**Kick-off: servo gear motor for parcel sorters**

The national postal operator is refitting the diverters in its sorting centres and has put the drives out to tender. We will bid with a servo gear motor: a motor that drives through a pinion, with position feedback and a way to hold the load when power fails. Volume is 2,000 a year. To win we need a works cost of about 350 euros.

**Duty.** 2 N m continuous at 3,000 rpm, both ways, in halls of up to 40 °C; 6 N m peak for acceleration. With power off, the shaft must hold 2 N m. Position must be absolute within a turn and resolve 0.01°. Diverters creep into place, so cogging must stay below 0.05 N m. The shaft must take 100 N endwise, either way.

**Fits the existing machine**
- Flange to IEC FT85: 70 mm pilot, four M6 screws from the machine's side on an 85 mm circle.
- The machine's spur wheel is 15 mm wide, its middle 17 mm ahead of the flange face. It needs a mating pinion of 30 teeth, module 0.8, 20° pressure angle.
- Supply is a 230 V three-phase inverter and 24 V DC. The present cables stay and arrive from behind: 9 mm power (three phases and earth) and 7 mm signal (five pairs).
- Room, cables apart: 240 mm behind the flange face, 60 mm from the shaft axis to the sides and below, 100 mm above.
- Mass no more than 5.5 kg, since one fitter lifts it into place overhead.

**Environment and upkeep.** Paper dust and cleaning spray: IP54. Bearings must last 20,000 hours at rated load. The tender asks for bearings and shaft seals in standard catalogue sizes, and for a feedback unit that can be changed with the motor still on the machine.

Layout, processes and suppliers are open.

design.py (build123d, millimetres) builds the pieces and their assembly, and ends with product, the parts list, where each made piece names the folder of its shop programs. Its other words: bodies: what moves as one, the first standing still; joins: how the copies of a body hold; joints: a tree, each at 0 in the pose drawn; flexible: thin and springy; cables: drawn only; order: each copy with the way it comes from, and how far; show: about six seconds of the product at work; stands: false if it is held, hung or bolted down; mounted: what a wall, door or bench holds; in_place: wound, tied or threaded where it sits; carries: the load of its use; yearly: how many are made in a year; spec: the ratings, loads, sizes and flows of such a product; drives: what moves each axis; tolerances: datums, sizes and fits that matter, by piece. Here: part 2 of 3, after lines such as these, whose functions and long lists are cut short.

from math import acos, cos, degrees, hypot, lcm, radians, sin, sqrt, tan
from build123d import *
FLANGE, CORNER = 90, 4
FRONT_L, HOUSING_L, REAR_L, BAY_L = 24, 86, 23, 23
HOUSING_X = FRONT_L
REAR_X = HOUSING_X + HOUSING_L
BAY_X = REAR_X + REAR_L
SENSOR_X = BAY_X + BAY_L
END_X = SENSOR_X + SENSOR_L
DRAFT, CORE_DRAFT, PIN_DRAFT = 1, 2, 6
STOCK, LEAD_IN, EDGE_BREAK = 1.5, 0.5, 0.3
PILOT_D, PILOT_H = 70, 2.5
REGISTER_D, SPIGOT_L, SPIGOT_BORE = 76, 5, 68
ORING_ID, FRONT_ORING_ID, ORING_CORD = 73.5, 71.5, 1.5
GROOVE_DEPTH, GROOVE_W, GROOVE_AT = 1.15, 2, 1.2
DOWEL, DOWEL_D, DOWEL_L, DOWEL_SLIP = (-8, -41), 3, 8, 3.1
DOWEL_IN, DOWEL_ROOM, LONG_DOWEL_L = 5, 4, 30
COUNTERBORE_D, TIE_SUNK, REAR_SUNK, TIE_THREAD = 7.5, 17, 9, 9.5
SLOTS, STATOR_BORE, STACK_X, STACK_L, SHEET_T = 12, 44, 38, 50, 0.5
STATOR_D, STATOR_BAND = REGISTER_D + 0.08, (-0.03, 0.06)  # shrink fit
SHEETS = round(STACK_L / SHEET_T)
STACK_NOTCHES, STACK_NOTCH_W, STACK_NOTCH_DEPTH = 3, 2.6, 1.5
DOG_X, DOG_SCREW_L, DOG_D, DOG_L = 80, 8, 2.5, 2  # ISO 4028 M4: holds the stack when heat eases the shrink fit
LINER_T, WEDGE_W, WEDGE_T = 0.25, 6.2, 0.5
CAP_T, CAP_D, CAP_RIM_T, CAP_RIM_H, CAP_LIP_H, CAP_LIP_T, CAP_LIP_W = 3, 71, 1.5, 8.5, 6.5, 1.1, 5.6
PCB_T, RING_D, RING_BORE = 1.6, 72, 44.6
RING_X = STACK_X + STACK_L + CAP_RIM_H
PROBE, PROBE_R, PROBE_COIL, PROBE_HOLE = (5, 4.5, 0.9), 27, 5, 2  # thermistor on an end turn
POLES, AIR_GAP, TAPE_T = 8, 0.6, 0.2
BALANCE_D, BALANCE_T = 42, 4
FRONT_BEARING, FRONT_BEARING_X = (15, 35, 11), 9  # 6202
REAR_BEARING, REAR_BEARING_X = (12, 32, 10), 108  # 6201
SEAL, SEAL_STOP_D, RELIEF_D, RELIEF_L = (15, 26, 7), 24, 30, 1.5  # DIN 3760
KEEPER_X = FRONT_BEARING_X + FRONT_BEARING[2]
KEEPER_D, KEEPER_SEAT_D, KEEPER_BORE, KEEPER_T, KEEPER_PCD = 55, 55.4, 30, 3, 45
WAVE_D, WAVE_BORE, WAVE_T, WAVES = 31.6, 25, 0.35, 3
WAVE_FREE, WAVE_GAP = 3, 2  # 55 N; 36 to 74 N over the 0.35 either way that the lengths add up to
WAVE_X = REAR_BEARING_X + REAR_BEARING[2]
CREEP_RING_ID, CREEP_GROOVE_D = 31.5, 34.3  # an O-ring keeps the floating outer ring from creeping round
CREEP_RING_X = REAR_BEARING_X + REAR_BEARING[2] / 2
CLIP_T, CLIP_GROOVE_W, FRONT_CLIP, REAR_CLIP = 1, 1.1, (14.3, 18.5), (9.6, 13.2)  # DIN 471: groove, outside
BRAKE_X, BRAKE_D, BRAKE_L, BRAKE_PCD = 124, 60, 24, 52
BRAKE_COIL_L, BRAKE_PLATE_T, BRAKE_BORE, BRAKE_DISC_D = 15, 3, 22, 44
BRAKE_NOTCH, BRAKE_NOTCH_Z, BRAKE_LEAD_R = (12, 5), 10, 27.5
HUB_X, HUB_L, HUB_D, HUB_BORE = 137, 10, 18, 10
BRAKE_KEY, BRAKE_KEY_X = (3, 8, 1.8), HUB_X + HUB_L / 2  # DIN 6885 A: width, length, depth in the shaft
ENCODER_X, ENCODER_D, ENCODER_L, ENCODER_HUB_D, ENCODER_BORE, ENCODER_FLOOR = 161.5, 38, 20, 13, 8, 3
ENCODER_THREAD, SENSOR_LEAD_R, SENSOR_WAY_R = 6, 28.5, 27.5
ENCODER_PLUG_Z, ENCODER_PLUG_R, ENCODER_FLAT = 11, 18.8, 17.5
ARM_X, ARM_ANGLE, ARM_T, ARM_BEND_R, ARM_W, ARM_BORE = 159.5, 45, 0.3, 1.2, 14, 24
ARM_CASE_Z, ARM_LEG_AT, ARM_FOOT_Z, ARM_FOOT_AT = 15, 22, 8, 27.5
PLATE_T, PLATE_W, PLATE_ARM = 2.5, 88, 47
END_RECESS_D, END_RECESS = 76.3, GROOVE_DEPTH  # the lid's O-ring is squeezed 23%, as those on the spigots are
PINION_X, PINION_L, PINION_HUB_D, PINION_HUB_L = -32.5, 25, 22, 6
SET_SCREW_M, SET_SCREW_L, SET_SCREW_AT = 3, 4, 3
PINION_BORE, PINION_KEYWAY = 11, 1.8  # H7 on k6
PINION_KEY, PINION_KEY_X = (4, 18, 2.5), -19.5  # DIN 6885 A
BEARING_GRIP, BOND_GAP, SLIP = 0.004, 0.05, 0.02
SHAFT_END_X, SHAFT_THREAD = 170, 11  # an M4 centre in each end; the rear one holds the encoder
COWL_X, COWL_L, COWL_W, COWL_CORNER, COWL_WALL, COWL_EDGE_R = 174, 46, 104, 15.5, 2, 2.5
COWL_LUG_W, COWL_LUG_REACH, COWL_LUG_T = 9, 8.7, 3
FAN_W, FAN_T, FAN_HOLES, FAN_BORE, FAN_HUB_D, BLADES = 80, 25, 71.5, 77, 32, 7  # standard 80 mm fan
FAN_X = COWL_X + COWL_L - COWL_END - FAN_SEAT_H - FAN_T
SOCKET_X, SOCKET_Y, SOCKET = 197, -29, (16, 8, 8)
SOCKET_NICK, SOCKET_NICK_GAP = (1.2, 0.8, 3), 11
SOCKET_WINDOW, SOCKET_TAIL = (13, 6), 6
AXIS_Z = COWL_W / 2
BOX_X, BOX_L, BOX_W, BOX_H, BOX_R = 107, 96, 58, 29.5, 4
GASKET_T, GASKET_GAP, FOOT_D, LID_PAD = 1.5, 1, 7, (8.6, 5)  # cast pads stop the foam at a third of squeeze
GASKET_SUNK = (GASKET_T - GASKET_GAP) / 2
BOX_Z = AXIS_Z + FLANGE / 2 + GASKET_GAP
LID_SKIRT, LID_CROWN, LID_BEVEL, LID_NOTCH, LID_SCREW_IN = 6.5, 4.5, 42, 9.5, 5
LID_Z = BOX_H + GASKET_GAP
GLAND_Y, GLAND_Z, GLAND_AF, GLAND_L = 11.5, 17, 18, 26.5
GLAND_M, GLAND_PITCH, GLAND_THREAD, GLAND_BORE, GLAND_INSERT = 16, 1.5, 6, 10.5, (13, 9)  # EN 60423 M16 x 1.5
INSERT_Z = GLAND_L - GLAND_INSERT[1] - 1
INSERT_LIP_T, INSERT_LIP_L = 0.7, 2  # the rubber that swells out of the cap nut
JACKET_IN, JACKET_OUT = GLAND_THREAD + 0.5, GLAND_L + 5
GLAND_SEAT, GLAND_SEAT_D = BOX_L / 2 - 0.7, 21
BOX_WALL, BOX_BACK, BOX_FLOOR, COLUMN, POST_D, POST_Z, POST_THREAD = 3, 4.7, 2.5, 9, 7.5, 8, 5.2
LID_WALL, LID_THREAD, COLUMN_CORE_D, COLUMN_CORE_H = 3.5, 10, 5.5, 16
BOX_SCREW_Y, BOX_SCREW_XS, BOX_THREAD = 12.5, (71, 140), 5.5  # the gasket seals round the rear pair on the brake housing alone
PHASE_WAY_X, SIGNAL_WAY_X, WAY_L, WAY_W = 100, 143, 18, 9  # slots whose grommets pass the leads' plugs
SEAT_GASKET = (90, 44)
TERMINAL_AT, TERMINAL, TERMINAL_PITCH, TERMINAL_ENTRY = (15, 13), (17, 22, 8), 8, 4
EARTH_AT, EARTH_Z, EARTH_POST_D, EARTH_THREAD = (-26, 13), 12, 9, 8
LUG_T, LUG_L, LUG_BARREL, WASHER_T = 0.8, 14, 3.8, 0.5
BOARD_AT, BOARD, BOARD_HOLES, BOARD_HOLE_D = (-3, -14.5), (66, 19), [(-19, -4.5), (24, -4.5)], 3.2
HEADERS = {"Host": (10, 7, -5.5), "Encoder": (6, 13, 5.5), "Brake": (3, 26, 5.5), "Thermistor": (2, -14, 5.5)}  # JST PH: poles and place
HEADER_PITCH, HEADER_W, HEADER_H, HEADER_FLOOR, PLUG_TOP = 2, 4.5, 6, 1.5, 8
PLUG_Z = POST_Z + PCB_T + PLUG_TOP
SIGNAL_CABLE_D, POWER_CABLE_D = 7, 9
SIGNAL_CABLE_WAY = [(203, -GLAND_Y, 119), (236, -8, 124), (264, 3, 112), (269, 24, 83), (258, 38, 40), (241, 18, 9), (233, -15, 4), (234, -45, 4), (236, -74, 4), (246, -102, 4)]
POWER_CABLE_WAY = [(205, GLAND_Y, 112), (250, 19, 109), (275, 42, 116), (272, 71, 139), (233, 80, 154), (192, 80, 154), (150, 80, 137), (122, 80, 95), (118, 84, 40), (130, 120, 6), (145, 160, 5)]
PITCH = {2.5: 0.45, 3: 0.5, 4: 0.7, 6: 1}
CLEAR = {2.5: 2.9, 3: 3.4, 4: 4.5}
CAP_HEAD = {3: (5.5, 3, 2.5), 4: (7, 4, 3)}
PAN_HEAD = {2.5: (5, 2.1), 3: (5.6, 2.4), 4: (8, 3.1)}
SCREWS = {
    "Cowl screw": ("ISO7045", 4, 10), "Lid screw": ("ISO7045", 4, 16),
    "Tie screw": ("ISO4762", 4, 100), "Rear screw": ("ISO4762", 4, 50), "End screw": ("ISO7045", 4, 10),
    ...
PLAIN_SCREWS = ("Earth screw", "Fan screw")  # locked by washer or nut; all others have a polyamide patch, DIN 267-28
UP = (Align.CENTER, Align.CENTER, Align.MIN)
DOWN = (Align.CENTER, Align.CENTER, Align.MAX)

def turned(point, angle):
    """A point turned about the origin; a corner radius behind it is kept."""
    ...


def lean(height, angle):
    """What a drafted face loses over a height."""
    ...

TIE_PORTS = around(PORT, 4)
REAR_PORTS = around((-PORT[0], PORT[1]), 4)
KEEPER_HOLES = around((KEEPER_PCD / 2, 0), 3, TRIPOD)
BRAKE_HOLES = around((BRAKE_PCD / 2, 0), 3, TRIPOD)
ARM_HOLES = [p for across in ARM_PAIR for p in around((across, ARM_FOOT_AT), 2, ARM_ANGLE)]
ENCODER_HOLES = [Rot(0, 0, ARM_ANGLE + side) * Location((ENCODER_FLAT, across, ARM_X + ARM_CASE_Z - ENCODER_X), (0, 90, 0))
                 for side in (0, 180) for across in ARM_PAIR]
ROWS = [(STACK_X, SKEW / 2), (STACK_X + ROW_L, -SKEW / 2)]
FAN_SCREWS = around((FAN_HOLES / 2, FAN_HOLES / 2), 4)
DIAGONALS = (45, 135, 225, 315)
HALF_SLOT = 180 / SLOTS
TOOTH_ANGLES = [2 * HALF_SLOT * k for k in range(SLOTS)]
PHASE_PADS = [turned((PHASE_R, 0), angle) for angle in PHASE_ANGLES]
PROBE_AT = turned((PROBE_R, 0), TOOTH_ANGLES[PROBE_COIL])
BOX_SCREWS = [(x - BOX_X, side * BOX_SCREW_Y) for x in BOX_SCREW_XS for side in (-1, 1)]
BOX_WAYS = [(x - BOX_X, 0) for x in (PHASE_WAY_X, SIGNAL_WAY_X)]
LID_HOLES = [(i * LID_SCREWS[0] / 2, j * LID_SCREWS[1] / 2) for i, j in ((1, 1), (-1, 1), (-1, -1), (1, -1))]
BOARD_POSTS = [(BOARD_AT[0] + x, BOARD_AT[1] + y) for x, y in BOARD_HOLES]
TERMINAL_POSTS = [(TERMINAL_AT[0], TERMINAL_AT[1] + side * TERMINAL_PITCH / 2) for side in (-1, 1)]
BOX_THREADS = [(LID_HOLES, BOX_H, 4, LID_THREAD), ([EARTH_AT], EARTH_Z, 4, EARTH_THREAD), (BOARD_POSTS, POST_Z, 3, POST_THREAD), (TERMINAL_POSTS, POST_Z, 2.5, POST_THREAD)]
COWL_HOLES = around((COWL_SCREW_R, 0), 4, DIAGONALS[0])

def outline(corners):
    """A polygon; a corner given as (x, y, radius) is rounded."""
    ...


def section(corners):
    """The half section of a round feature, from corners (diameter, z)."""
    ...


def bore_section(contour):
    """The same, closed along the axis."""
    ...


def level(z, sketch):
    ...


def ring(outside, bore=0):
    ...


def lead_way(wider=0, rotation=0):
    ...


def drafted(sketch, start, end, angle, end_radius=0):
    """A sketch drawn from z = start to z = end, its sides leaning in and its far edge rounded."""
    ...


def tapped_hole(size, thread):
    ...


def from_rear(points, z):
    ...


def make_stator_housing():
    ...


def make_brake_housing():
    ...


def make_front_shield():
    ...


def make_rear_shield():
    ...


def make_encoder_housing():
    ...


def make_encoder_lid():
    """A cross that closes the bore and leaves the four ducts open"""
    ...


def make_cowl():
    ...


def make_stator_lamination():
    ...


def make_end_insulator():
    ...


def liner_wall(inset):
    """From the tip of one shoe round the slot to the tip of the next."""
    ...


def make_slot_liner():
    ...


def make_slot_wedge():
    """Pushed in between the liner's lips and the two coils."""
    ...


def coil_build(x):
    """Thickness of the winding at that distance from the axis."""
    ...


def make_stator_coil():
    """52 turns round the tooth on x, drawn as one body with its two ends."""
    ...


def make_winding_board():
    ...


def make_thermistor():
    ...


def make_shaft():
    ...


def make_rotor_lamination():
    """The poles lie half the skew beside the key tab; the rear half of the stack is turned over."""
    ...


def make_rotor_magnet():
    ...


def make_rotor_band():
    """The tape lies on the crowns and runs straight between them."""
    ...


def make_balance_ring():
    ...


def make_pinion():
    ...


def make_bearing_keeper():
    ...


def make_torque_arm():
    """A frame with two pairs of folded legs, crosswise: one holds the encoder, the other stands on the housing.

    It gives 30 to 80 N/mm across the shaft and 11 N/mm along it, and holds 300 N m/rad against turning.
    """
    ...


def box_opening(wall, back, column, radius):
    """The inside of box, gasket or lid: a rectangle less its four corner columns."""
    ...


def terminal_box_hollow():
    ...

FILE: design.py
def terminal_box_casting():
    with BuildSketch() as rim:
        RectangleRounded(BOX_L, BOX_W, BOX_R)
    with BuildPart() as casting:
        add(drafted(rim.sketch, BOX_H, 0, DRAFT, 1))
        add(terminal_box_hollow(), mode=Mode.SUBTRACT)
        # Posts for board, terminal block and earth screw
        with BuildSketch(Plane.XY.offset(BOX_FLOOR)):
            with Locations(*BOARD_POSTS):
                Circle(POST_D / 2)
            with Locations(TERMINAL_AT):
                SlotCenterToCenter(TERMINAL_PITCH, POST_D, rotation=90)
        extrude(amount=POST_Z - BOX_FLOOR, taper=PIN_DRAFT)
        fillet(casting.edges(Select.LAST).group_by(Axis.Z)[0], 0.8)
        with BuildSketch(Plane.XY.offset(BOX_FLOOR)):
            with Locations(EARTH_AT):
                Circle(EARTH_POST_D / 2)
        extrude(amount=EARTH_Z - BOX_FLOOR, taper=CORE_DRAFT)
        fillet(casting.edges(Select.LAST).group_by(Axis.Z)[0], 0.8)
        # Four feet take the screws' force and earth the body
        with Locations(*BOX_SCREWS):
            add(drafted(ring(FOOT_D), 0, -GASKET_GAP, PIN_DRAFT))
        # Cored lead ways, and the columns cored from below
        with Locations(*BOX_WAYS):
            add(extrude(lead_way(2 * lean(BOX_FLOOR, PIN_DRAFT), 90), BOX_FLOOR, taper=PIN_DRAFT, mode=Mode.PRIVATE), mode=Mode.SUBTRACT)
        with BuildSketch():
            with Locations(*LID_HOLES):
                Circle(COLUMN_CORE_D / 2)
        extrude(amount=COLUMN_CORE_H, taper=3, mode=Mode.SUBTRACT)
    return casting.part


GLAND_PORTS = [Location((GLAND_SEAT, side * GLAND_Y, GLAND_Z), (0, 90, 0)) for side in (-1, 1)]


def make_terminal_box():
    with BuildPart() as box:
        add(terminal_box_casting())
        with Locations(*GLAND_PORTS):
            Cylinder(GLAND_SEAT_D / 2, 1, align=UP, mode=Mode.SUBTRACT)
            Cylinder(GLAND_M / 2, COLUMN, align=DOWN, mode=Mode.SUBTRACT)
        with Locations(*BOX_SCREWS):
            Hole(CLEAR[3] / 2)
        for places, z, size, thread in BOX_THREADS:
            with Locations(*from_rear(places, z)):
                add(tapped_hole(size, thread), mode=Mode.SUBTRACT)
    return box.part


def box_lid_hollow():
    return drafted(box_opening(LID_WALL, LID_WALL, LID_NOTCH + 1.5, 4), 0, LID_SKIRT + LID_CROWN - BOX_WALL, PIN_DRAFT, 1)


def make_box_lid():
    shrink = 2 * lean(LID_SKIRT, CORE_DRAFT)
    with BuildPart() as lid:
        with BuildSketch():
            RectangleRounded(BOX_L, BOX_W, BOX_R)
        extrude(amount=LID_SKIRT, taper=CORE_DRAFT)
        # Bevelled crown, notched at the corners for the screw heads
        with BuildPart():
            with BuildSketch(Plane.XY.offset(LID_SKIRT)):
                Rectangle(BOX_L - shrink, BOX_W - shrink)
            extrude(amount=LID_CROWN, taper=LID_BEVEL)
            with BuildSketch(Plane.XY.offset(LID_SKIRT + LID_CROWN)):
                with GridLocations(BOX_L, BOX_W, 2, 2):
                    RectangleRounded(2 * LID_NOTCH, 2 * LID_NOTCH, BOX_R)
            extrude(amount=-LID_CROWN, taper=3, mode=Mode.SUBTRACT)
        add(box_lid_hollow(), mode=Mode.SUBTRACT)
        with Locations(*LID_HOLES):
            Cone(CLEAR[4] / 2, CLEAR[4] / 2 + lean(LID_SKIRT, 4), LID_SKIRT, align=UP, mode=Mode.SUBTRACT)
        # Half collars land on the box outside the screws; the gasket passes inside them
        with BuildSketch(mode=Mode.PRIVATE) as pad:
            add(ring(*LID_PAD))
            split(bisect_by=Plane.YZ)
            fillet(pad.vertices(), LEAD_IN)
        with Locations(*[Location(hole, angle) for hole, angle in zip(LID_HOLES, DIAGONALS)]):
            add(drafted(pad.sketch, 0, -GASKET_GAP, PIN_DRAFT))
    return lid.part


def make_lid_gasket():
    with BuildPart() as gasket:
        with BuildSketch() as frame:
            Rectangle(BOX_L - 1, BOX_W - 1)
            chamfer(frame.vertices(), 2 * LID_SCREW_IN - 0.7)
            add(box_opening(BOX_WALL + 0.5, BOX_BACK, COLUMN + 0.5, 2), mode=Mode.SUBTRACT)
            with Locations(*LID_HOLES):
                Circle(CLEAR[4] / 2, mode=Mode.SUBTRACT)
        extrude(amount=GASKET_T)
    return gasket.part


def make_box_gasket():
    foot = FOOT_D / 2 + 0.25
    start, end = BOX_SCREW_XS[1] - foot - BOX_X, SIGNAL_WAY_X + WAY_W / 2 - BOX_X
    with BuildPart() as gasket:
        with BuildSketch():
            RectangleRounded(*SEAT_GASKET, BOX_R)
            with Locations(BOX_WAYS[0]):
                add(lead_way(rotation=90), mode=Mode.SUBTRACT)
            with Locations(*BOX_SCREWS[:2]):
                Circle(foot, mode=Mode.SUBTRACT)
            # One window for the signal leads' grommet and the two feet beside it
            with Locations(((start + end) / 2, 0)):
                RectangleRounded(end - start, 2 * (BOX_SCREW_Y + foot), foot, mode=Mode.SUBTRACT)
        extrude(amount=GASKET_T)
    return gasket.part


def make_connection_board():
    with BuildPart() as board:
        with BuildSketch():
            Rectangle(*BOARD)
            with Locations(*BOARD_HOLES):
                Circle(BOARD_HOLE_D / 2, mode=Mode.SUBTRACT)
        extrude(amount=PCB_T)
    return board.part


# ---------------------------------------------------------------- bought parts

def shank(size, length):
    tip = 0.12 * size
    return bore_section([(size, 0), (size, tip - length), (size - 2 * tip, -length)])


def make_cap_screw(size, length):
    d, height, key = CAP_HEAD[size]
    with BuildPart() as screw:
        Cylinder(d / 2, height, align=UP)
        chamfer(screw.edges().sort_by(Axis.Z)[-1], size / 10)
        revolve(shank(size, length), Axis.Z)
        with BuildSketch(Plane.XY.offset(height)):
            RegularPolygon(key / 2, 6, major_radius=False)
        extrude(amount=-0.55 * height, mode=Mode.SUBTRACT)
    return screw.part


def make_pan_screw(size, length):
    d, height = PAN_HEAD[size]
    with BuildPart() as screw:
        with BuildSketch(Plane.XZ):
            with BuildLine():
                Polyline((0.3 * d, height), (0, height), (0, 0), (d / 2, 0), (d / 2, 0.45 * height))
                RadiusArc((0.3 * d, height), (d / 2, 0.45 * height), d / 2)
            make_face()
        revolve(axis=Axis.Z)
        revolve(shank(size, length), Axis.Z)
        wing = outline([(-0.55 * size, height), (-0.15 * size, 0.3 * height), (0.15 * size, 0.3 * height), (0.55 * size, height)])
        for plane in (Plane.XZ, Plane.YZ):
            extrude(plane * wing, size / 9, both=True, mode=Mode.SUBTRACT)
    return screw.part


def make_fan_nut():
    with BuildPart() as nut:
        with BuildSketch():
            RegularPolygon(3.5, 6, major_radius=False)
            Circle(2, mode=Mode.SUBTRACT)
        extrude(amount=3.2)
        extrude(ring(6.6, 4), 5)
        chamfer(nut.edges().group_by(Axis.Z)[-1].sort_by(SortBy.RADIUS)[-1], LEAD_IN)
    return nut.part


def make_stator_screw():
    with BuildPart() as screw:
        revolve(shank(4, DOG_SCREW_L - DOG_L), Axis.Z)
        revolve(shank(DOG_D, DOG_SCREW_L), Axis.Z)
        with BuildSketch():
            RegularPolygon(1, 6, major_radius=False)
        extrude(amount=-2.5, mode=Mode.SUBTRACT)
    return screw.part


def make_earth_washer():
    with BuildPart() as washer:
        with BuildSketch():
            add(ring(8, 4.3))
            with PolarLocations(4, 8):
                Rectangle(2, 1.1, mode=Mode.SUBTRACT)
        extrude(amount=WASHER_T)
    return washer.part


def make_dowel(length):
    with BuildPart() as pin:
        Cylinder(DOWEL_D / 2, length, align=UP)
        chamfer(pin.edges().filter_by(GeomType.CIRCLE), EDGE_BREAK)
    return pin.part


def make_pinion_screw():
    with BuildPart() as screw:
        revolve(shank(SET_SCREW_M, SET_SCREW_L), Axis.Z)
        with BuildSketch():
            RegularPolygon(SET_SCREW_M / 4, 6, major_radius=False)
        extrude(amount=-SET_SCREW_M / 2, mode=Mode.SUBTRACT)
    return screw.part


def make_key(size):
    width, length, _ = size
    with BuildPart() as key:
        with BuildSketch():
            SlotOverall(length, width)
        extrude(amount=width)
    return key.part


def make_inner_ring(bore, outside, width):
    with BuildPart() as race:
        extrude(ring(bore + 0.32 * (outside - bore), bore), width)
        chamfer(race.edges().filter_by(GeomType.CIRCLE).group_by(SortBy.RADIUS)[0], EDGE_BREAK)
    return race.part


def make_outer_ring(bore, outside, width):
    """Outer ring with balls and seals."""
    with BuildPart() as race:
        extrude(ring(outside, outside - 0.25 * (outside - bore)), width)
        chamfer(race.edges().filter_by(GeomType.CIRCLE).group_by(SortBy.RADIUS)[-1], EDGE_BREAK)
        extrude(level(0.3, ring(outside - 1, bore + 0.325 * (outside - bore))), width - 0.6)
    return race.part


def make_circlip(groove, outside):
    with BuildPart() as clip:
        with BuildSketch():
            Circle(outside / 2)
            with Locations((-2, groove / 2 + 1.5), (2, groove / 2 + 1.5)):
                Circle(1.7)
                Circle(0.7, mode=Mode.SUBTRACT)
            Circle(groove / 2, mode=Mode.SUBTRACT)
            Rectangle(1, outside, align=(Align.CENTER, Align.MIN), mode=Mode.SUBTRACT)
        extrude(amount=CLIP_T)
    return clip.part


def make_wave_washer():
    swing = (WAVE_FREE - WAVE_T) / 2
    rims = []
    for d in (WAVE_BORE, WAVE_D):
        with BuildLine() as rim:
            Spline(*[(*turned((d / 2, 0), a), swing * cos(radians(WAVES * a)) - WAVE_T / 2) for a in range(0, 360, 10)], periodic=True)
        rims.append(rim.edge())
    with BuildPart() as washer:
        add(Solid.extrude(Face.make_surface_from_curves(*rims), (0, 0, WAVE_T)))
    return washer.part


def make_o_ring(bore):
    with BuildPart() as seal:
        Torus((bore + ORING_CORD) / 2, ORING_CORD / 2)
    return seal.part


def make_shaft_seal():
    bore, outside, width = SEAL
    with BuildPart() as seal:
        revolve(section([
            (bore + 1, 0), (outside + 0.2, 0), (outside + 0.2, width - 1), (outside - 0.6, width), (outside - 3, width),
            (outside - 3, 1.5), (bore + 3.5, 1.5), (bore + 3.5, width - 1), (bore + 1, width - 1), (bore - 0.4, width - 2),
        ]), Axis.Z)
    return seal.part


def make_brake_body():
    """Coil body, sprung armature and fixed plate on three sleeves."""
    with BuildPart() as brake:
        extrude(ring(BRAKE_D, BRAKE_BORE), BRAKE_COIL_L - 0.2)
        chamfer(brake.edges().group_by(Axis.Z)[0], LEAD_IN)
        for z in (BRAKE_COIL_L, BRAKE_L - BRAKE_PLATE_T):
            extrude(level(z, ring(BRAKE_D, BRAKE_BORE)), BRAKE_PLATE_T)
        with Locations(*BRAKE_HOLES):
            Cylinder(3, BRAKE_L, align=UP)
            Hole(CLEAR[3] / 2)
        with Locations((0, BRAKE_D / 2, BRAKE_NOTCH_Z)):
            Box(BRAKE_NOTCH[0], 2 * BRAKE_NOTCH[1], BRAKE_L, align=UP, mode=Mode.SUBTRACT)
    return brake.part


def make_brake_disc():
    start = BRAKE_X + BRAKE_COIL_L + BRAKE_PLATE_T - HUB_X
    with BuildPart() as disc:
        extrude(ring(HUB_D, HUB_BORE), HUB_L)
        chamfer(disc.edges().filter_by(GeomType.CIRCLE).group_by(SortBy.RADIUS)[0], 0.25)
        extrude(level(start + 0.1, ring(BRAKE_DISC_D, HUB_D)), BRAKE_L - BRAKE_COIL_L - 2 * BRAKE_PLATE_T - 0.2)
        Box(BRAKE_KEY[0] + SLIP, HUB_BORE / 2 + 1.4, HUB_L, align=(Align.CENTER, Align.MIN, Align.MIN), mode=Mode.SUBTRACT)
    return disc.part


ENCODER_PORT = Plane((0, ENCODER_PLUG_R - PLUG_TOP, ENCODER_PLUG_Z), x_dir=(0, 0, 1), z_dir=(0, 1, 0)).location


def make_encoder_case():
    with BuildPart() as case:
        extrude(ring(ENCODER_D, ENCODER_HUB_D + 0.1), ENCODER_L)
        chamfer(case.edges().group_by(Axis.Z)[-1].sort_by(SortBy.RADIUS)[-1], 1)
        # Two flats take the torque arm's legs
        with PolarLocations(ENCODER_FLAT, 2, ARM_ANGLE):
            Box(ENCODER_D, ENCODER_D, ENCODER_L, align=(Align.MIN, Align.CENTER, Align.MIN), mode=Mode.SUBTRACT)
        with Locations(*ENCODER_HOLES):
            Cylinder(2.5 / 2, ENCODER_THREAD, align=DOWN, mode=Mode.SUBTRACT)
        # Its lead unplugs here, so that the encoder is changed with the body closed
        with Locations((0, ENCODER_FLAT)):
            Box(ENCODER_D, ENCODER_D, ENCODER_L, align=(Align.CENTER, Align.MIN, Align.MIN), mode=Mode.SUBTRACT)
        add(ENCODER_PORT * header_cavity(HEADERS["Encoder"][0]), mode=Mode.SUBTRACT)
    return case.part


def make_encoder_hub():
    with BuildPart() as hub:
        extrude(ring(ENCODER_HUB_D, ENCODER_BORE), ENCODER_L)
        extrude(level(SHAFT_END_X - ENCODER_X, ring(ENCODER_BORE, CLEAR[4])), ENCODER_FLOOR)
    return hub.part


def make_fan_frame():
    with BuildPart() as frame:
        with BuildSketch():
            RectangleRounded(FAN_W, FAN_W, 4)
            Circle(FAN_BORE / 2, mode=Mode.SUBTRACT)
            with Locations(*FAN_SCREWS):
                Circle(CLEAR[4] / 2, mode=Mode.SUBTRACT)
        extrude(amount=FAN_T)
        # Four struts carry the fan's motor
        with BuildSketch():
            Circle(FAN_HUB_D / 2)
            with PolarLocations(0, 2, 45, 180):
                Rectangle(FAN_W, 3)
        extrude(amount=2)
        Cylinder(FAN_HUB_D / 2 - 3, FAN_T - 3, align=UP)
    return frame.part


def make_fan_impeller():
    low, high = 2.5, FAN_T - 1.5
    with BuildPart() as impeller:
        extrude(level(low, ring(FAN_HUB_D)), high - low)
        with PolarLocations(FAN_BORE / 4 + 4, BLADES):
            with Locations((0, 0, (low + high) / 2)):
                Box(FAN_BORE / 2 - 12, 16, 1, rotation=(35, 0, 0))
        extrude(ring(FAN_HUB_D - 5.9), FAN_T - 2.95, mode=Mode.SUBTRACT)
    return impeller.part


def make_fan_socket():
    length, width = (size - 0.3 for size in SOCKET_WINDOW)
    with BuildPart() as socket:
        Box(*SOCKET, align=UP)
        fillet(socket.edges().group_by(Axis.Z)[-1] + socket.edges().filter_by(Axis.Z), 1.2)
        with GridLocations(SOCKET_NICK_GAP, SOCKET[1], 2, 2):
            Box(*SOCKET_NICK, align=UP, mode=Mode.SUBTRACT)
        Box(length, width, SOCKET_TAIL, align=DOWN)
        # Barbs catch under the cowl's wall
        barb = [(length / 2 + 0.7, -COWL_WALL - 0.1), (length / 2, -SOCKET_TAIL + 1)]
        extrude(Plane.XZ * outline(barb + [(-x, z) for x, z in reversed(barb)]), 1.5, both=True)
        # One round and one square cavity key the plug
        with BuildSketch(Plane.XY.offset(SOCKET[2])):
            with Locations((-3.2, 0)):
                Circle(2.2)
            with Locations((3.2, 0)):
                Rectangle(4.4, 4.4)
        extrude(amount=1 - SOCKET[2], mode=Mode.SUBTRACT)
    return socket.part


def make_gland():
    """Hexagon body, a length of bare thread, and a domed cap nut."""
    body, neck, collar, nut, corners = 7, 13, 17, 24, 20.2
    with BuildPart() as gland:
        for start, end in ((0, body), (collar, nut)):
            with BuildSketch(Plane.XY.offset(start)):
                RegularPolygon(GLAND_AF / 2, 6, major_radius=False, rotation=15)
            extrude(amount=end - start)
        Cylinder(corners / 2, GLAND_L, align=UP, mode=Mode.INTERSECT)
        crests = [(GLAND_M - 1.4 * (k % 2), body + k * GLAND_PITCH / 2) for k in range(round(2 * (neck - body) / GLAND_PITCH) + 1)]
        cap = GLAND_AF - 0.2
        revolve(bore_section([(GLAND_M, -GLAND_THREAD), *crests, (cap, neck), (cap, GLAND_L, 2.2)]), Axis.Z)
        Hole(GLAND_BORE / 2)
        extrude(level(INSERT_Z, ring(GLAND_INSERT[0])), GLAND_INSERT[1], mode=Mode.SUBTRACT)
    return gland.part


def make_gland_insert(cable):
    with BuildPart() as insert:
        extrude(ring(GLAND_INSERT[0], cable), GLAND_INSERT[1])
        extrude(ring(cable + 2 * INSERT_LIP_T, cable), GLAND_L + INSERT_LIP_L - INSERT_Z)
    return insert.part


def make_lead_grommet():
    """An oval sleeve with a collar and a tapered nose."""
    sleeve, length = lead_way(0.2, 90), BOX_FLOOR + GASKET_GAP + (FLANGE - REGISTER_D) / 2 - 0.5
    with BuildPart() as grommet:
        extrude(lead_way(1.6, 90), 1)
        extrude(sleeve, -length)
        extrude(grommet.faces().sort_by(Axis.Z)[0], 1.5, taper=15)
        extrude(lead_way(-1.6, 90), 2 * length, both=True, mode=Mode.SUBTRACT)
    return grommet.part


def make_terminal_block():
    length, _, height = TERMINAL
    with BuildPart() as block:
        Box(*TERMINAL, align=UP)
        with Locations((0, 0, height)):
            with GridLocations(9, TERMINAL_PITCH, 2, 3):
                Cylinder(2.6, 5, align=UP)
                Cylinder(1.9, 5, align=UP, mode=Mode.SUBTRACT)
                Box(0.6, 3.4, 1.4, mode=Mode.SUBTRACT)
        with Locations((0, 0, height / 2)):
            with GridLocations(length, TERMINAL_PITCH, 2, 3):
                Cylinder(1.5, 2 * TERMINAL_ENTRY, rotation=(0, 90, 0), mode=Mode.SUBTRACT)
        with GridLocations(0, TERMINAL_PITCH, 1, 2):
            Hole(CLEAR[2.5] / 2)
    return block.part


def make_earth_lug():
    with BuildPart() as lug:
        with BuildSketch():
            Circle(4)
            Rectangle(LUG_L - 3, 3, align=(Align.MIN, Align.CENTER))
            Circle(4.3 / 2, mode=Mode.SUBTRACT)
        extrude(amount=LUG_T)
        with Locations(Location((LUG_L, 0, LUG_BARREL / 2 + 0.1), (0, 90, 0))):
            Cylinder(LUG_BARREL / 2, 6, align=DOWN)
            Cylinder(1.2, TERMINAL_ENTRY, align=DOWN, mode=Mode.SUBTRACT)
    return lug.part


def header_length(poles):
    return HEADER_PITCH * (poles - 1) + 3.9


def header_cavity(poles):
    with BuildPart() as hollow:
        with Locations((0, 0, HEADER_FLOOR)):
            Box(header_length(poles) - 1, HEADER_W - 1, HEADER_H, align=UP)
        with Locations((0, HEADER_W / 2, HEADER_FLOOR)):
            Box(1.2, 2, HEADER_H, align=UP)
    return hollow.part


def make_header(poles):
    with BuildPart() as header:
        Box(header_length(poles), HEADER_W, HEADER_H, align=UP)
        add(header_cavity(poles), mode=Mode.SUBTRACT)
    return header.part


def make_plug(poles):
    with BuildPart() as plug:
        with BuildSketch(Plane.XY.offset(HEADER_FLOOR)):
            Rectangle(header_length(poles) - 1, HEADER_W - 1)
            Rectangle(1, HEADER_W / 2, align=(Align.CENTER, Align.MIN))
        extrude(amount=PLUG_TOP - HEADER_FLOOR)
        with Locations((0, 0, PLUG_TOP)):
            Box(header_length(poles), HEADER_W, 1, align=DOWN)
    return plug.part


# ---------------------------------------------------------------- assembly

def on_axis(x, point=(0, 0), angle=0):
    """Places a piece with its z along the shaft, toward the rear."""
    return Plane.YZ.offset(x).location * Pos(point[0], AXIS_Z + point[1]) * Rot(0, 0, angle)


def in_box(point=(0, 0), z=0):
    return Pos(BOX_X + point[0], point[1], BOX_Z + z)


def on_board(name):
    _, x, y = HEADERS[name]
    return in_box((BOARD_AT[0] + x, BOARD_AT[1] + y), POST_Z + PCB_T)


FORWARD = Rot(0, 180, 0)
ORING_AT = GROOVE_AT + GROOVE_W / 2
ORING_XS = [REAR_X - ORING_AT, BAY_X + ORING_AT, SENSOR_X - ORING_AT, END_X - END_RECESS / 2]
WEDGE_PLACE = Location((liner_wall(LINER_T)[0][0], 0, 0), (0, 90, 0))
DOWEL_XS = [HOUSING_X - DOWEL_IN, SENSOR_X + DOWEL_IN - DOWEL_L]
PROBE_PLACE = on_axis(STACK_X + STACK_L + CAP_T + coil_build(PROBE_R), PROBE_AT, TOOTH_ANGLES[PROBE_COIL]) * Rot(0, -HALF_SLOT, 0)
SOCKET_PLACE = Location((SOCKET_X, SOCKET_Y, COWL_W - lean(SOCKET_X - COWL_X, DRAFT)), (0, DRAFT, 0))

if __name__ == "__main__":
    stator_sheet, rotor_sheet = make_stator_lamination(), make_rotor_lamination()
    insulator, liner, coil = make_end_insulator(), make_slot_liner(), make_stator_coil()
    wedge, magnet, band, balance_ring = make_slot_wedge(), make_rotor_magnet(), make_rotor_band(), make_balance_ring()
    o_ring, dowel, fan_nut = make_o_ring(ORING_ID), make_dowel(DOWEL_L), make_fan_nut()
    gland, grommet, encoder_plug = make_gland(), make_lead_grommet(), make_plug(HEADERS["Encoder"][0])
    screws = {name: (make_cap_screw if kind == "ISO4762" else make_pan_screw)(size, length) for name, (kind, size, length) in SCREWS.items()}
    assembly = Compound(children=[
        on_axis(0) * make_front_shield(),  # Front shield-1
        on_axis(HOUSING_X) * make_stator_housing(),  # Stator housing-1
        on_axis(REAR_X) * make_rear_shield(),  # Rear shield-1
        on_axis(BAY_X) * make_brake_housing(),  # Brake housing-1
        on_axis(SENSOR_X) * make_encoder_housing(),  # Encoder housing-1
        on_axis(HOUSING_X + ORING_AT) * make_o_ring(FRONT_ORING_ID),  # Front O-ring-1
        *[on_axis(x) * o_ring for x in ORING_XS],  # O-ring
        *[on_axis(x, DOWEL) * dowel for x in DOWEL_XS],  # Dowel
        on_axis(REAR_X + (REAR_L - LONG_DOWEL_L) / 2, DOWEL) * make_dowel(LONG_DOWEL_L),  # Long dowel-1
        *[on_axis(BAY_X - TIE_SUNK, p) * screws["Tie screw"] for p in TIE_PORTS],  # Tie screw
        *[on_axis(END_X - REAR_SUNK, p) * screws["Rear screw"] for p in REAR_PORTS],  # Rear screw

        *[on_axis(STACK_X + k * SHEET_T) * stator_sheet for k in range(SHEETS)],  # Stator lamination
        on_axis(STACK_X) * FORWARD * insulator,  # End insulator-1
        on_axis(STACK_X + STACK_L) * insulator,  # End insulator-2
        *[on_axis(STACK_X - CAP_T, angle=a + HALF_SLOT) * liner for a in TOOTH_ANGLES],  # Slot liner
        *[on_axis(STACK_X + STACK_L / 2, angle=a) * coil for a in TOOTH_ANGLES],  # Stator coil
        *[on_axis(STACK_X + STACK_L / 2, angle=a + HALF_SLOT) * WEDGE_PLACE * wedge for a in TOOTH_ANGLES],  # Slot wedge
        on_axis(RING_X) * make_winding_board(),  # Winding board-1
        PROBE_PLACE * make_thermistor(),  # Thermistor-1
        Pos(DOG_X, 0, AXIS_Z + STATOR_D / 2 - STACK_NOTCH_DEPTH + DOG_SCREW_L) * make_stator_screw(),  # Stator screw-1

        on_axis(0) * make_shaft(),  # Shaft-1
        *[on_axis(STACK_X + k * SHEET_T) * rotor_sheet for k in range(SHEETS // 2)],  # Rotor lamination
        *[on_axis(STACK_X + (k + 1) * SHEET_T) * FORWARD * rotor_sheet for k in range(SHEETS // 2, SHEETS)],  # Rotor lamination
        *[on_axis(x, angle=skew + 360 * k / POLES) * magnet for x, skew in ROWS for k in range(POLES)],  # Rotor magnet
        *[on_axis(x, angle=skew) * band for x, skew in ROWS],  # Rotor band
        *[on_axis(x) * balance_ring for x in (STACK_X - BALANCE_T, STACK_X + STACK_L)],  # Balance ring
        on_axis(PINION_X, angle=90) * make_pinion(),  # Pinion-1
        Pos(PINION_KEY_X, 0, AXIS_Z + PINION_BORE / 2 - PINION_KEY[2]) * make_key(PINION_KEY),  # Pinion key-1
        Location((PINION_X + SET_SCREW_AT, -PINION_BORE / 2 - SET_SCREW_L, AXIS_Z), (90, 0, 0)) * make_pinion_screw(),  # Pinion screw-1

        on_axis(FRONT_BEARING_X) * make_inner_ring(*FRONT_BEARING),  # Front bearing inner-1
        on_axis(FRONT_BEARING_X) * make_outer_ring(*FRONT_BEARING),  # Front bearing outer-1
        on_axis(REAR_BEARING_X) * make_inner_ring(*REAR_BEARING),  # Rear bearing inner-1
        on_axis(REAR_BEARING_X) * make_outer_ring(*REAR_BEARING),  # Rear bearing outer-1
        on_axis(KEEPER_X) * make_bearing_keeper(),  # Bearing keeper-1
        *[on_axis(KEEPER_X + KEEPER_T, p) * screws["Keeper screw"] for p in KEEPER_HOLES],  # Keeper screw
        on_axis(FRONT_BEARING_X - CLIP_T) * make_circlip(*FRONT_CLIP),  # Bearing circlip-1
        on_axis(WAVE_X + WAVE_GAP / 2) * make_wave_washer(),  # Wave washer-1
        on_axis(CREEP_RING_X) * make_o_ring(CREEP_RING_ID),  # Bearing O-ring-1
        on_axis(-PILOT_H) * make_shaft_seal(),  # Shaft seal-1

        on_axis(BRAKE_X) * make_brake_body(),  # Brake body-1
        on_axis(HUB_X) * make_brake_disc(),  # Brake disc-1
        Pos(BRAKE_KEY_X, 0, AXIS_Z + HUB_BORE / 2 - BRAKE_KEY[2]) * make_key(BRAKE_KEY),  # Brake key-1
        on_axis(HUB_X + HUB_L) * make_circlip(*REAR_CLIP),  # Hub circlip-1
        *[on_axis(BRAKE_X + BRAKE_L, p) * screws["Brake screw"] for p in BRAKE_HOLES],  # Brake screw

        on_axis(ENCODER_X) * make_encoder_case(),  # Encoder case-1
        on_axis(ENCODER_X) * make_encoder_hub(),  # Encoder hub-1
        on_axis(SHAFT_END_X + ENCODER_FLOOR) * screws["Centre screw"],  # Centre screw-1
        on_axis(ARM_X, angle=ARM_ANGLE) * make_torque_arm(),  # Torque arm-1
        *[on_axis(ENCODER_X) * place * Pos(0, 0, ARM_T) * screws["Case screw"] for place in ENCODER_HOLES],  # Case screw
        *[on_axis(ARM_X + ARM_FOOT_Z + ARM_T, p) * screws["Arm screw"] for p in ARM_HOLES],  # Arm screw

        on_axis(END_X) * make_encoder_lid(),  # Encoder lid-1
        *[on_axis(END_X + PLATE_T, p) * screws["End screw"] for p in TIE_PORTS],  # End screw

        on_axis(COWL_X) * make_cowl(),  # Cowl-1
        *[on_axis(COWL_X + COWL_LUG_T, p) * screws["Cowl screw"] for p in COWL_HOLES],  # Cowl screw
        on_axis(FAN_X) * make_fan_frame(),  # Fan frame-1
        on_axis(FAN_X) * make_fan_impeller(),  # Fan impeller-1
        *[on_axis(COWL_X + COWL_L, p) * screws["Fan screw"] for p in FAN_SCREWS],  # Fan screw
        *[on_axis(FAN_X, p) * FORWARD * fan_nut for p in FAN_SCREWS],  # Fan nut
        SOCKET_PLACE * make_fan_socket(),  # Fan socket-1

        in_box(z=GASKET_SUNK - GASKET_T) * make_box_gasket(),  # Box gasket-1
        in_box() * make_terminal_box(),  # Terminal box-1
        *[in_box(p, BOX_FLOOR) * screws["Box screw"] for p in BOX_SCREWS],  # Box screw
        *[in_box(p, BOX_FLOOR) * grommet for p in BOX_WAYS],  # Lead grommet
        *[in_box() * port * gland for port in GLAND_PORTS],  # Gland
        in_box() * GLAND_PORTS[0] * Pos(0, 0, INSERT_Z) * make_gland_insert(SIGNAL_CABLE_D),  # Signal gland insert-1
        in_box() * GLAND_PORTS[1] * Pos(0, 0, INSERT_Z) * make_gland_insert(POWER_CABLE_D),  # Power gland insert-1
        in_box(TERMINAL_AT, POST_Z) * make_terminal_block(),  # Terminal block-1
        *[in_box(p, POST_Z + TERMINAL[2]) * screws["Block screw"] for p in TERMINAL_POSTS],  # Block screw
        in_box(EARTH_AT, EARTH_Z) * make_earth_lug(),  # Earth lug-1
        in_box(EARTH_AT, EARTH_Z + LUG_T) * make_earth_washer(),  # Earth washer-1
        in_box(EARTH_AT, EARTH_Z + LUG_T + WASHER_T) * screws["Earth screw"],  # Earth screw-1
        in_box(BOARD_AT, POST_Z) * make_connection_board(),  # Connection board-1
        *[in_box(p, POST_Z + PCB_T) * screws["Board screw"] for p in BOARD_POSTS],  # Board screw
        on_board("Host") * make_header(HEADERS["Host"][0]),  # Host socket-1
        on_board("Host") * make_plug(HEADERS["Host"][0]),  # Host plug-1
        on_board("Encoder") * make_header(HEADERS["Encoder"][0]),  # Encoder socket-1
        on_board("Encoder") * encoder_plug,  # Encoder plug-1
        on_axis(ENCODER_X) * ENCODER_PORT * encoder_plug,  # Encoder plug-2
        on_board("Brake") * make_header(HEADERS["Brake"][0]),  # Brake socket-1
        on_board("Brake") * make_plug(HEADERS["Brake"][0]),  # Brake plug-1
        on_board("Thermistor") * make_header(HEADERS["Thermistor"][0]),  # Thermistor socket-1
        on_board("Thermistor") * make_plug(HEADERS["Thermistor"][0]),  # Thermistor plug-1
        in_box(z=BOX_H - GASKET_SUNK) * make_lid_gasket(),  # Lid gasket-1
        in_box(z=LID_Z) * make_box_lid(),  # Box lid-1
        *[in_box(p, LID_Z + LID_SKIRT) * screws["Lid screw"] for p in LID_HOLES],  # Lid screw
    ])


# ---------------------------------------------------------------- product

def copies(name, count):
    return [f"{name}-{k + 1}" for k in range(count)]


def made(name, material, finish, **more):
    return {name: {"folder": name.lower().replace(" ", "_"), "material": material, "finish": finish, **more}}


def put(names, way, travel=40):
    return {"put": [names] if isinstance(names, str) else names, "from": list(way), "travel": travel}


def lead(d, finish, corners):
    """A wire along straight runs, bent at each corner to a little over three diameters' radius."""
    points = [corner.position for corner in corners]
    ways = [(b - a).normalized() for a, b in zip(points, points[1:])]
    through = [(points[0], ways[0])]
    for corner, before, after in zip(points[1:], ways, ways[1:]):
        reach = lean(3.2 * d, before.get_angle(after) / 2)
        through += [(corner - before * reach, before), (corner + after * reach, after)]
    through.append((points[-1], ways[-1]))
    return {"d": d, "finish": finish, "through": [["frame", list(p), list(way)] for p, way in through]}


def cord(d, finish, port, points):
    """A cable from inside the box through a gland, and on in a free curve."""
    inside, outside = ((in_box() * port * Pos(0, 0, z)).position for z in (-JACKET_IN, JACKET_OUT))
    path = [outside, *map(Vector, points)]
    ways = [((b - a).normalized() + (c - b).normalized()).normalized() for a, b, c in zip(path, path[1:], path[2:])]
    ways = [Vector(REAR), Vector(REAR), *ways, (path[-1] - path[-2]).normalized()]
    return {"d": d, "finish": finish, "through": [["frame", list(p), list(way)] for p, way in zip([inside, *path], ways)]}


def terminal(pole, end, out=-TERMINAL_ENTRY):
    """A point on a pole's axis, so far outside the block's front (-1) or rear (1) end."""
    return in_box((TERMINAL_AT[0] + end * (TERMINAL[0] / 2 + out), TERMINAL_AT[1] + (pole - 1) * TERMINAL_PITCH), POST_Z + TERMINAL[2] / 2)


def jacket_end(side, ahead=0, across=0, up=0):
    return in_box((GLAND_SEAT - JACKET_IN - ahead, side * GLAND_Y + across), GLAND_Z + up)


def over_plug(name, up=0, along=0):
    return on_board(name) * Pos(along, 0, PLUG_TOP + up)


def phase_lead(pole):
    x, way_y = PHASE_WAY_X + 2.8, (-2, 1.2, 5)[pole]
    return [
        on_axis(RING_X + PCB_T, PHASE_PADS[pole]), on_axis(x, PHASE_PADS[pole]), on_axis(x, (way_y, REGISTER_D / 2 - 2)),
        in_box((x - BOX_X, way_y), POST_Z + TERMINAL[2] / 2), terminal(pole, -1, (2.5, 4, 5.5)[pole]), terminal(pole, -1),
    ]


def power_core(pole):
    across = 2.4 * (pole - 1)
    return [jacket_end(1, -JACKET_IN - JACKET_OUT, across, -1.5), jacket_end(1, 3.5, across, -1.5), terminal(pole, 1, 3), terminal(pole, 1)]


def brake_lead(side):
    x, y = SIGNAL_WAY_X + 0.8 * side, -1.8 - 0.8 * side
    return [
        on_axis(BRAKE_X + BRAKE_NOTCH_Z, (y, BRAKE_LEAD_R)), on_axis(x, (y, BRAKE_LEAD_R)), in_box((x - BOX_X, y), PLUG_Z + 5),
        *[over_plug("Brake", up, side * HEADER_PITCH) for up in (5, 0)],
    ]


def thermistor_lead(side):
    start, x, y = PROBE_PLACE * Pos(0, 0.45 * side, PROBE[2]), PHASE_WAY_X + 1 + 0.45 * side, -3.8 - 0.4 * side
    return [
        start, Pos(x - start.position.X, 0) * start, on_axis(x, (y, REGISTER_D / 2 - 4)), in_box((x - BOX_X, y), PLUG_Z + 4),
        *[over_plug("Thermistor", up, side * HEADER_PITCH / 2) for up in (4, 0)],
    ]


def fan_lead(side):
    x, top = SOCKET_X + side * 3.2, FAN_W / 2
    return [on_axis(x, point) for point in ((SOCKET_Y + SOCKET_WINDOW[1] / 2 - 0.2, top + 7), (-14, top + 7), (-14, top))]


FRONT, REAR, TOP = (-1, 0, 0), (1, 0, 0), (0, 0, 1)
BLACK = "#2e2e32 paint"
# W, V and U, as the winding board's pads lie; the sequence U-V-W turns the shaft clockwise, seen from the pinion (IEC 60034-8)
PHASE_COLOURS = ("grey plastic", "black plastic", "brown plastic")
STATOR_SHEETS, ROTOR_SHEETS = copies("Stator lamination", SHEETS), copies("Rotor lamination", SHEETS)
COILS, LINERS, WEDGES = copies("Stator coil", SLOTS), copies("Slot liner", SLOTS), copies("Slot wedge", SLOTS)
MAGNETS = copies("Rotor magnet", 2 * POLES)
CORES = {"front core": ROTOR_SHEETS[:SHEETS // 2], "rear core": ROTOR_SHEETS[SHEETS // 2:]}
BRAKE = "spring-applied holding brake 2.5 N m, 24 V 10 W, 60 x 24, bore 10"
ENCODER = "absolute encoder 17 bit BiSS, 5 V 0.5 W, 38 x 20, blind hollow shaft 8, radial connector"
FAN = "axial fan 80 x 80 x 25 with brushless motor, IP54, 24 V 2 W"
# Each gland's insert is drawn as clamped, and the sealing ring under its hexagon is left out
GLAND = "EMC cable gland M16 x 1.5, nickel-plated brass, IP68, with NBR insert"

product = {
    "name": "Servo motor with brake, encoder and fan",
    "yearly": 2000,
    "pieces": {
        **made("Front shield", "aluminium A356", BLACK),
        **made("Stator housing", "aluminium 6063-T6", BLACK),
        **made("Rear shield", "aluminium A356", BLACK),
        **made("Brake housing", "aluminium 6063-T6", BLACK),
        **made("Encoder housing", "aluminium A356", BLACK),
        **made("Encoder lid", "aluminium 5052-H32", BLACK),
        **made("Cowl", "PC-ABS V0", "#2b3a80 plastic"),
        **made("Stator lamination", "electrical steel M400-50A", "steel"),
        **made("Rotor lamination", "electrical steel M400-50A", "steel"),
        **made("End insulator", "PBT-GF30 V0", "black plastic"),
        **made("Slot liner", "PET", "white plastic"),
        **made("Slot wedge", "PET", "white plastic"),
        **made("Winding board", "FR4", "green plastic"),
        **made("Shaft", "steel C45", "steel"),
        **made("Balance ring", "brass C360", "brass"),
        **made("Pinion", "alloy steel 42CrMo4", "blackened steel"),
        **made("Bearing keeper", "structural steel S355", "zinc steel"),
        **made("Torque arm", "stainless spring steel 301", "stainless steel", flexible=True),
        **made("Terminal box", "aluminium A380", BLACK),
        **made("Box lid", "aluminium A380", BLACK),
        # The foam is closed-cell EPDM
        **made("Box gasket", "foam", "black rubber"),
        **made("Lid gasket", "foam", "black rubber"),
        **made("Connection board", "FR4", "green plastic"),
        # Only wire and tape are bought: the maker winds coils and bands, and each is drawn as one body
        "Stator coil": {"bought": "enamelled copper wire 0.6, class 180, 7 m", "material": "copper", "finish": "copper", "grams": 18},
        "Rotor magnet": {"bought": "crowned arc magnet NdFeB N38SH, 12 x 3 x 25", "finish": "nickel", "grams": 6.3},
        "Rotor band": {"bought": "resin-impregnated glass banding tape 0.2", "finish": "#d8c890 plastic", "grams": 1.2},
        "Thermistor": {"bought": "NTC thermistor 10k, flat, double insulated", "finish": "blue plastic", "grams": 0.05},
        "Front bearing inner": {"bought": "BEARING 6202"},
        "Front bearing outer": {"bought": "BEARING 6202"},
        "Rear bearing inner": {"bought": "BEARING 6201"},
        "Rear bearing outer": {"bought": "BEARING 6201"},
        "Bearing circlip": {"bought": "circlip DIN 471 15 x 1", "material": "spring steel", "finish": "blackened steel", "flexible": True},
        "Hub circlip": {"bought": "circlip DIN 471 10 x 1", "material": "spring steel", "finish": "blackened steel", "flexible": True},
        "Wave washer": {"bought": "bearing preload wave washer 25 x 31.6 x 0.35, free height 3", "material": "spring steel", "finish": "blackened steel", "flexible": True},
        "Shaft seal": {"bought": "radial shaft seal DIN 3760 A 15 x 26 x 7 NBR", "material": "rubber NBR", "finish": "black rubber", "grams": 4},
        "O-ring": {"bought": f"ORING {ORING_ID}x{ORING_CORD}", "material": "rubber NBR"},
        "Front O-ring": {"bought": f"ORING {FRONT_ORING_ID}x{ORING_CORD}", "material": "rubber NBR"},
        "Bearing O-ring": {"bought": f"ORING {CREEP_RING_ID}x{ORING_CORD}", "material": "rubber NBR"},
        "Dowel": {"bought": f"ISO2338 {DOWEL_D}x{DOWEL_L}"},
        "Long dowel": {"bought": f"ISO2338 {DOWEL_D}x{LONG_DOWEL_L}"},
        "Stator screw": {"bought": f"dog point set screw ISO 4028 M4 x {DOG_SCREW_L} with locking patch", "material": "bolt steel 23MnB4", "finish": "blackened steel",
                         "threads": [{"male": True, "d": 4, "pitch": PITCH[4], "from": [0, 0, 0], "to": [0, 0, DOG_L - DOG_SCREW_L]}]},
        "Pinion screw": {"bought": f"ISO4026 M{SET_SCREW_M}x{SET_SCREW_L} with locking patch", "finish": "blackened steel"},
        "Pinion key": {"bought": "parallel key DIN 6885 A 4 x 4 x 18", "material": "steel C45", "finish": "steel"},
        "Brake key": {"bought": "parallel key DIN 6885 A 3 x 3 x 8", "material": "steel C45", "finish": "steel"},
        "Brake body": {"bought": BRAKE, "finish": "zinc steel", "grams": 350},
        "Brake disc": {"bought": BRAKE, "finish": "dark grey paint", "grams": 25},
        "Encoder case": {"bought": ENCODER, "finish": "aluminium", "grams": 55,
                         "threads": [{"male": False, "d": 2.5, "pitch": PITCH[2.5], "from": list(place.position), "to": list((place * Pos(0, 0, -ENCODER_THREAD)).position)}
                                     for place in ENCODER_HOLES]},
        "Encoder hub": {"bought": ENCODER, "finish": "stainless steel", "grams": 14},
        "Fan frame": {"bought": FAN, "material": "PBT-GF30 V0", "finish": "black plastic", "grams": 68},
        "Fan impeller": {"bought": FAN, "material": "PBT-GF30 V0", "finish": "black plastic", "grams": 20},
        "Fan socket": {"bought": "snap-in panel socket, 2 poles, keyed, IP54 with its plug in, 24 V 5 A", "material": "PA6", "finish": "#f0ead8 plastic", "grams": 2},
        "Gland": {"bought": GLAND, "material": "brass C360", "finish": "nickel",
                  "threads": [{"male": True, "d": GLAND_M, "pitch": GLAND_PITCH, "from": [0, 0, 0], "to": [0, 0, -GLAND_THREAD]}]},
        "Signal gland insert": {"bought": GLAND, "material": "rubber NBR", "finish": "black rubber"},
        "Power gland insert": {"bought": GLAND, "material": "rubber NBR", "finish": "black rubber"},
        "Lead grommet": {"bought": f"oval sleeve grommet for a slot {WAY_L} x {WAY_W}, 10 long", "material": "silicone", "finish": "black rubber"},
        "Terminal block": {"bought": "screw terminal block, 3 poles, 2.5 mm2, 450 V 24 A", "material": "PA6 V0", "finish": "white plastic", "grams": 8},
        "Earth lug": {"bought": "ring terminal DIN 46234 4-1", "material": "copper", "finish": "zinc steel"},
        "Earth washer": {"bought": "toothed lock washer DIN 6797 A 4.3", "material": "spring steel", "finish": "zinc steel"},
        "Fan nut": {"bought": "ISO10511 M4"},
        **{f"{name} socket": {"bought": f"header JST B{poles}B-PH-K, 100 V 2 A", "material": "PA6 V0", "finish": "white plastic"} for name, (poles, _, _) in HEADERS.items()},
        **{f"{name} plug": {"bought": f"keyed plug JST PHR-{poles}, 100 V 2 A", "material": "PA6 V0", "finish": "white plastic"} for name, (poles, _, _) in HEADERS.items()},
        **{name: {"bought": f"{kind} M{size}x{length}" + ("" if name in PLAIN_SCREWS else " with locking patch"),
                  "finish": "blackened steel" if name == "Lid screw" else "zinc steel"} for name, (kind, size, length) in SCREWS.items()},
    },
    "bodies": {
        "frame": ["Front shield-1"],
        "rotor": ["Shaft-1", *ROTOR_SHEETS, *MAGNETS, *copies("Rotor band", 2), *copies("Balance ring", 2), "Pinion-1", "Pinion key-1", "Pinion screw-1",
                  "Front bearing inner-1", "Rear bearing inner-1", "Bearing circlip-1",
                  "Brake disc-1", "Brake key-1", "Hub circlip-1", "Encoder hub-1", "Centre screw-1"],
        "impeller": ["Fan impeller-1"],
    },
    "joins": [
        # Each stack is clamped and baked into one at 190 C, which sets its bonding varnish
        *[[a, b, "glue"] for stack in (STATOR_SHEETS, ROTOR_SHEETS) for a, b in zip(stack, stack[1:])],
        # The housing is shrunk over the stack at 150 C
        *[[sheet, "Stator housing-1", "press"] for sheet in STATOR_SHEETS],
        # Cores and rings slide on, and retaining compound fills the gap; peak torque shears it with 0.3 MPa
        *[[copy, "Shaft-1", "glue"] for copy in (*ROTOR_SHEETS, *copies("Balance ring", 2))],
        *[[copy, "Shaft-1", "press"] for copy in ("Front bearing inner-1", "Rear bearing inner-1")],
        ["Front bearing outer-1", "Front shield-1", "press"],
        # The fit centres the pinion; the key carries the peak torque at 52 MPa, and the set screw keeps the pinion at its shoulder
        ["Pinion-1", "Shaft-1", "press"],
        # The impregnating resin bonds the winding
        ["End insulator-1", STATOR_SHEETS[0], "glue"],
        ["End insulator-2", STATOR_SHEETS[-1], "glue"],
        *[[coil, other, "glue"] for coil, liner in zip(COILS, LINERS) for other in (liner, "End insulator-2")],
        *[[wedge, liner, "glue"] for wedge, liner in zip(WEDGES, LINERS)],
        ["Thermistor-1", COILS[PROBE_COIL], "glue"],
        ["Winding board-1", "End insulator-2", "glue"],
        *[[coil, "Winding board-1", "solder"] for coil in COILS],
        # A magnet's main bond is on the core, across all its laminations; only those to its ring and band are listed
        *[[magnet, f"{other}-{k // POLES + 1}", "glue"] for k, magnet in enumerate(MAGNETS) for other in ("Balance ring", "Rotor band")],
        ["Shaft seal-1", "Front shield-1", "press"],
        # The O-ring is squeezed onto the outer ring, which still slides along its seat
        ["Bearing O-ring-1", "Rear bearing outer-1", "press"],
        # The dowels are m6 in H7, a transition fit, and are trapped between blind holes
        ["Dowel-1", "Front shield-1", "press"], ["Long dowel-1", "Rear shield-1", "press"], ["Dowel-2", "Encoder housing-1", "press"],
        ["Lead grommet-1", "Stator housing-1", "press"],
        ["Lead grommet-2", "Brake housing-1", "press"],
        ["Fan socket-1", "Cowl-1", "snap"],
        # The sockets are soldered by pins that are not drawn
        *[[f"{name} socket-1", "Connection board-1", "solder"] for name in HEADERS],
        # The plugs hold by a friction lock and pull out by hand
        *[[f"{name} plug-1", f"{name} socket-1", "press"] for name in HEADERS],
        ["Encoder plug-2", "Encoder case-1", "press"],
    ],
    "joints": [
        {"name": "shaft", "type": "hinge", "on": "frame", "moves": "rotor", "at": [FRONT_BEARING_X, 0, AXIS_Z], "axis": REAR},
        {"name": "fan", "type": "hinge", "on": "frame", "moves": "impeller", "at": [FAN_X + FAN_T / 2, 0, AXIS_Z], "axis": REAR},
    ],
    "drives": [
        # 208 turns a phase link 0.083 Wb when warm: 0.7 N m an ampere, 6 N m at 9.4 A, and 128 V between lines at 3000 rpm
        # With 2.2 ohm when warm and 5.3 mH a phase, rated torque takes 143 V at 3000 rpm, and the peak 196 V
        {"joint": "shaft", "by": [COILS[0], MAGNETS[0]], "rated": 2, "peak": 6, "speed": 18000, "brake": True},
        {"joint": "fan", "by": ["Fan frame-1", "Fan impeller-1"], "rated": 0.003, "peak": 0.005, "speed": 18000},
    ],
    # Supply rails; their fuses, the inverter with its current limit, controller and stop button stand in the machine's cabinet
    #   3 x 230 V, 2.9 A rated and 9.4 A peak, from the inverter: orange cable 4 x 1 mm2, terminal block, three leads, winding board, coils in star
    #   Protective earth: the orange cable's fourth core, on the earth screw, and on through the box's feet, the lid's collars and the joint faces
    #   All these and the earth post are masked bare, though each piece has one finish
    #   24 V, 0.03 A, from the cabinet: one pair of the black cable 5 x 2 x 0.22 mm2, host plug J1, fuse F1
    #   24 V, 0.42 A, from the inverter's brake output through the stop relay, which breaks both poles: a pair of its own to J1
    #   5 V, 0.1 A, from converter U1 on the connection board
    #   24 V, 0.1 A, from the cabinet: fan socket, two leads, fan
    # Brake: from J1 straight to J3 and two leads; suppressor D2 lets the coil run down against 38 V, so that it closes in about 15 ms
    # Encoder: 5 V, clock and data pairs; six-core lead to J2, and on through J1 to the inverter's feedback input
    # Thermistor: two leads to J4, filter, and on through J1 and a floating pair of its own to the inverter's temperature input
    # The stop button cuts the brake's 24 V at once, and the inverter's output as soon as the springs have closed the brake
    "cables": [
        cord(SIGNAL_CABLE_D, "black rubber", GLAND_PORTS[0], SIGNAL_CABLE_WAY),
        cord(POWER_CABLE_D, "#f5892f plastic", GLAND_PORTS[1], POWER_CABLE_WAY),
        *[lead(2.2, colour, power_core(pole)) for pole, colour in enumerate(PHASE_COLOURS)],
        *[lead(1.4, colour, phase_lead(pole)) for pole, colour in enumerate(PHASE_COLOURS)],
        # Earth core, over the terminal block
        lead(2.2, "#9acd32 plastic", [
            jacket_end(1, -JACKET_IN - JACKET_OUT, 0, 2), jacket_end(1, 4, 0, 2), jacket_end(1, 14, 2, 7), jacket_end(1, 34, 2, 7),
            *[in_box(EARTH_AT, EARTH_Z + LUG_BARREL / 2 + 0.1) * Pos(LUG_L + out, 0) for out in (5, -TERMINAL_ENTRY)],
        ]),
        # The signal cable's ten cores as one bundle
        lead(3.5, "grey plastic", [
            jacket_end(-1, -JACKET_IN - JACKET_OUT), jacket_end(-1, 5), over_plug("Host", 12) * Pos(17, 3), over_plug("Host", 12), over_plug("Host"),
        ]),
        # Encoder: a finished lead with a plug at each end
        lead(3, "grey plastic", [
            *[on_axis(ENCODER_X + ENCODER_PLUG_Z, (0, r)) for r in (ENCODER_PLUG_R, SENSOR_LEAD_R)], on_axis(SIGNAL_WAY_X, (1.8, SENSOR_LEAD_R)),
            in_box((SIGNAL_WAY_X - BOX_X, 1.8), PLUG_Z + 13), over_plug("Encoder", 13), over_plug("Encoder"),
        ]),
        *[lead(1.4, colour, way(side)) for way in (brake_lead, fan_lead) for side, colour in ((-1, "red plastic"), (1, "black plastic"))],
        *[lead(0.8, "white plastic", thermistor_lead(side)) for side in (-1, 1)],
    ],
    "order": [
        {"group": "stator", "steps": [
            {"put": STATOR_SHEETS[:1]},
            *[put(sheet, REAR, 10) for sheet in STATOR_SHEETS[1:]],
            put("End insulator-1", FRONT), put("End insulator-2", REAR), put(LINERS, REAR, 70),
            {"put": COILS, "in_place": "wound"},
            put(WEDGES, REAR, 70), put("Thermistor-1", REAR), put("Winding board-1", REAR),
        ]},
        *[{"group": name, "steps": [{"put": sheets[:1]}, *[put(sheet, REAR, 10) for sheet in sheets[1:]]]} for name, sheets in CORES.items()],
        {"group": "rotor", "steps": [
            {"put": ["Shaft-1"]},
            put("Balance ring-1", REAR, 145), put("@front core", REAR, 140), put(MAGNETS[:POLES], REAR, 140),
            put("@rear core", REAR, 115), put(MAGNETS[POLES:], REAR, 115), put("Balance ring-2", REAR, 90),
            *[{"put": [band], "in_place": "wound"} for band in copies("Rotor band", 2)],
            put(["Rear bearing inner-1", "Rear bearing outer-1"], REAR, 70),
        ]},
        {"group": "front end", "steps": [
            {"put": ["Front shield-1"]},
            # The shield is warmed to take the bearing
            put(["Front bearing inner-1", "Front bearing outer-1"], REAR),
            put("Bearing keeper-1", REAR), put(copies("Keeper screw", 3), REAR), put(["Dowel-1", "Front O-ring-1"], REAR),
        ]},
        {"group": "drive end", "steps": [
            # The rotor stands in a sleeve anvil on the rear inner ring, which lies against its shoulder: no force passes the balls
            {"put": ["@rotor"]},
            # A sleeve through the seal's seat presses on the front inner ring; the shield is backed while the seal goes in
            put("@front end", FRONT, 70), put("Bearing circlip-1", FRONT, 50), put("Shaft seal-1", FRONT, 50),
            put("Pinion key-1", TOP, 15), put("Pinion-1", FRONT), put("Pinion screw-1", (0, -1, 0)),
        ]},
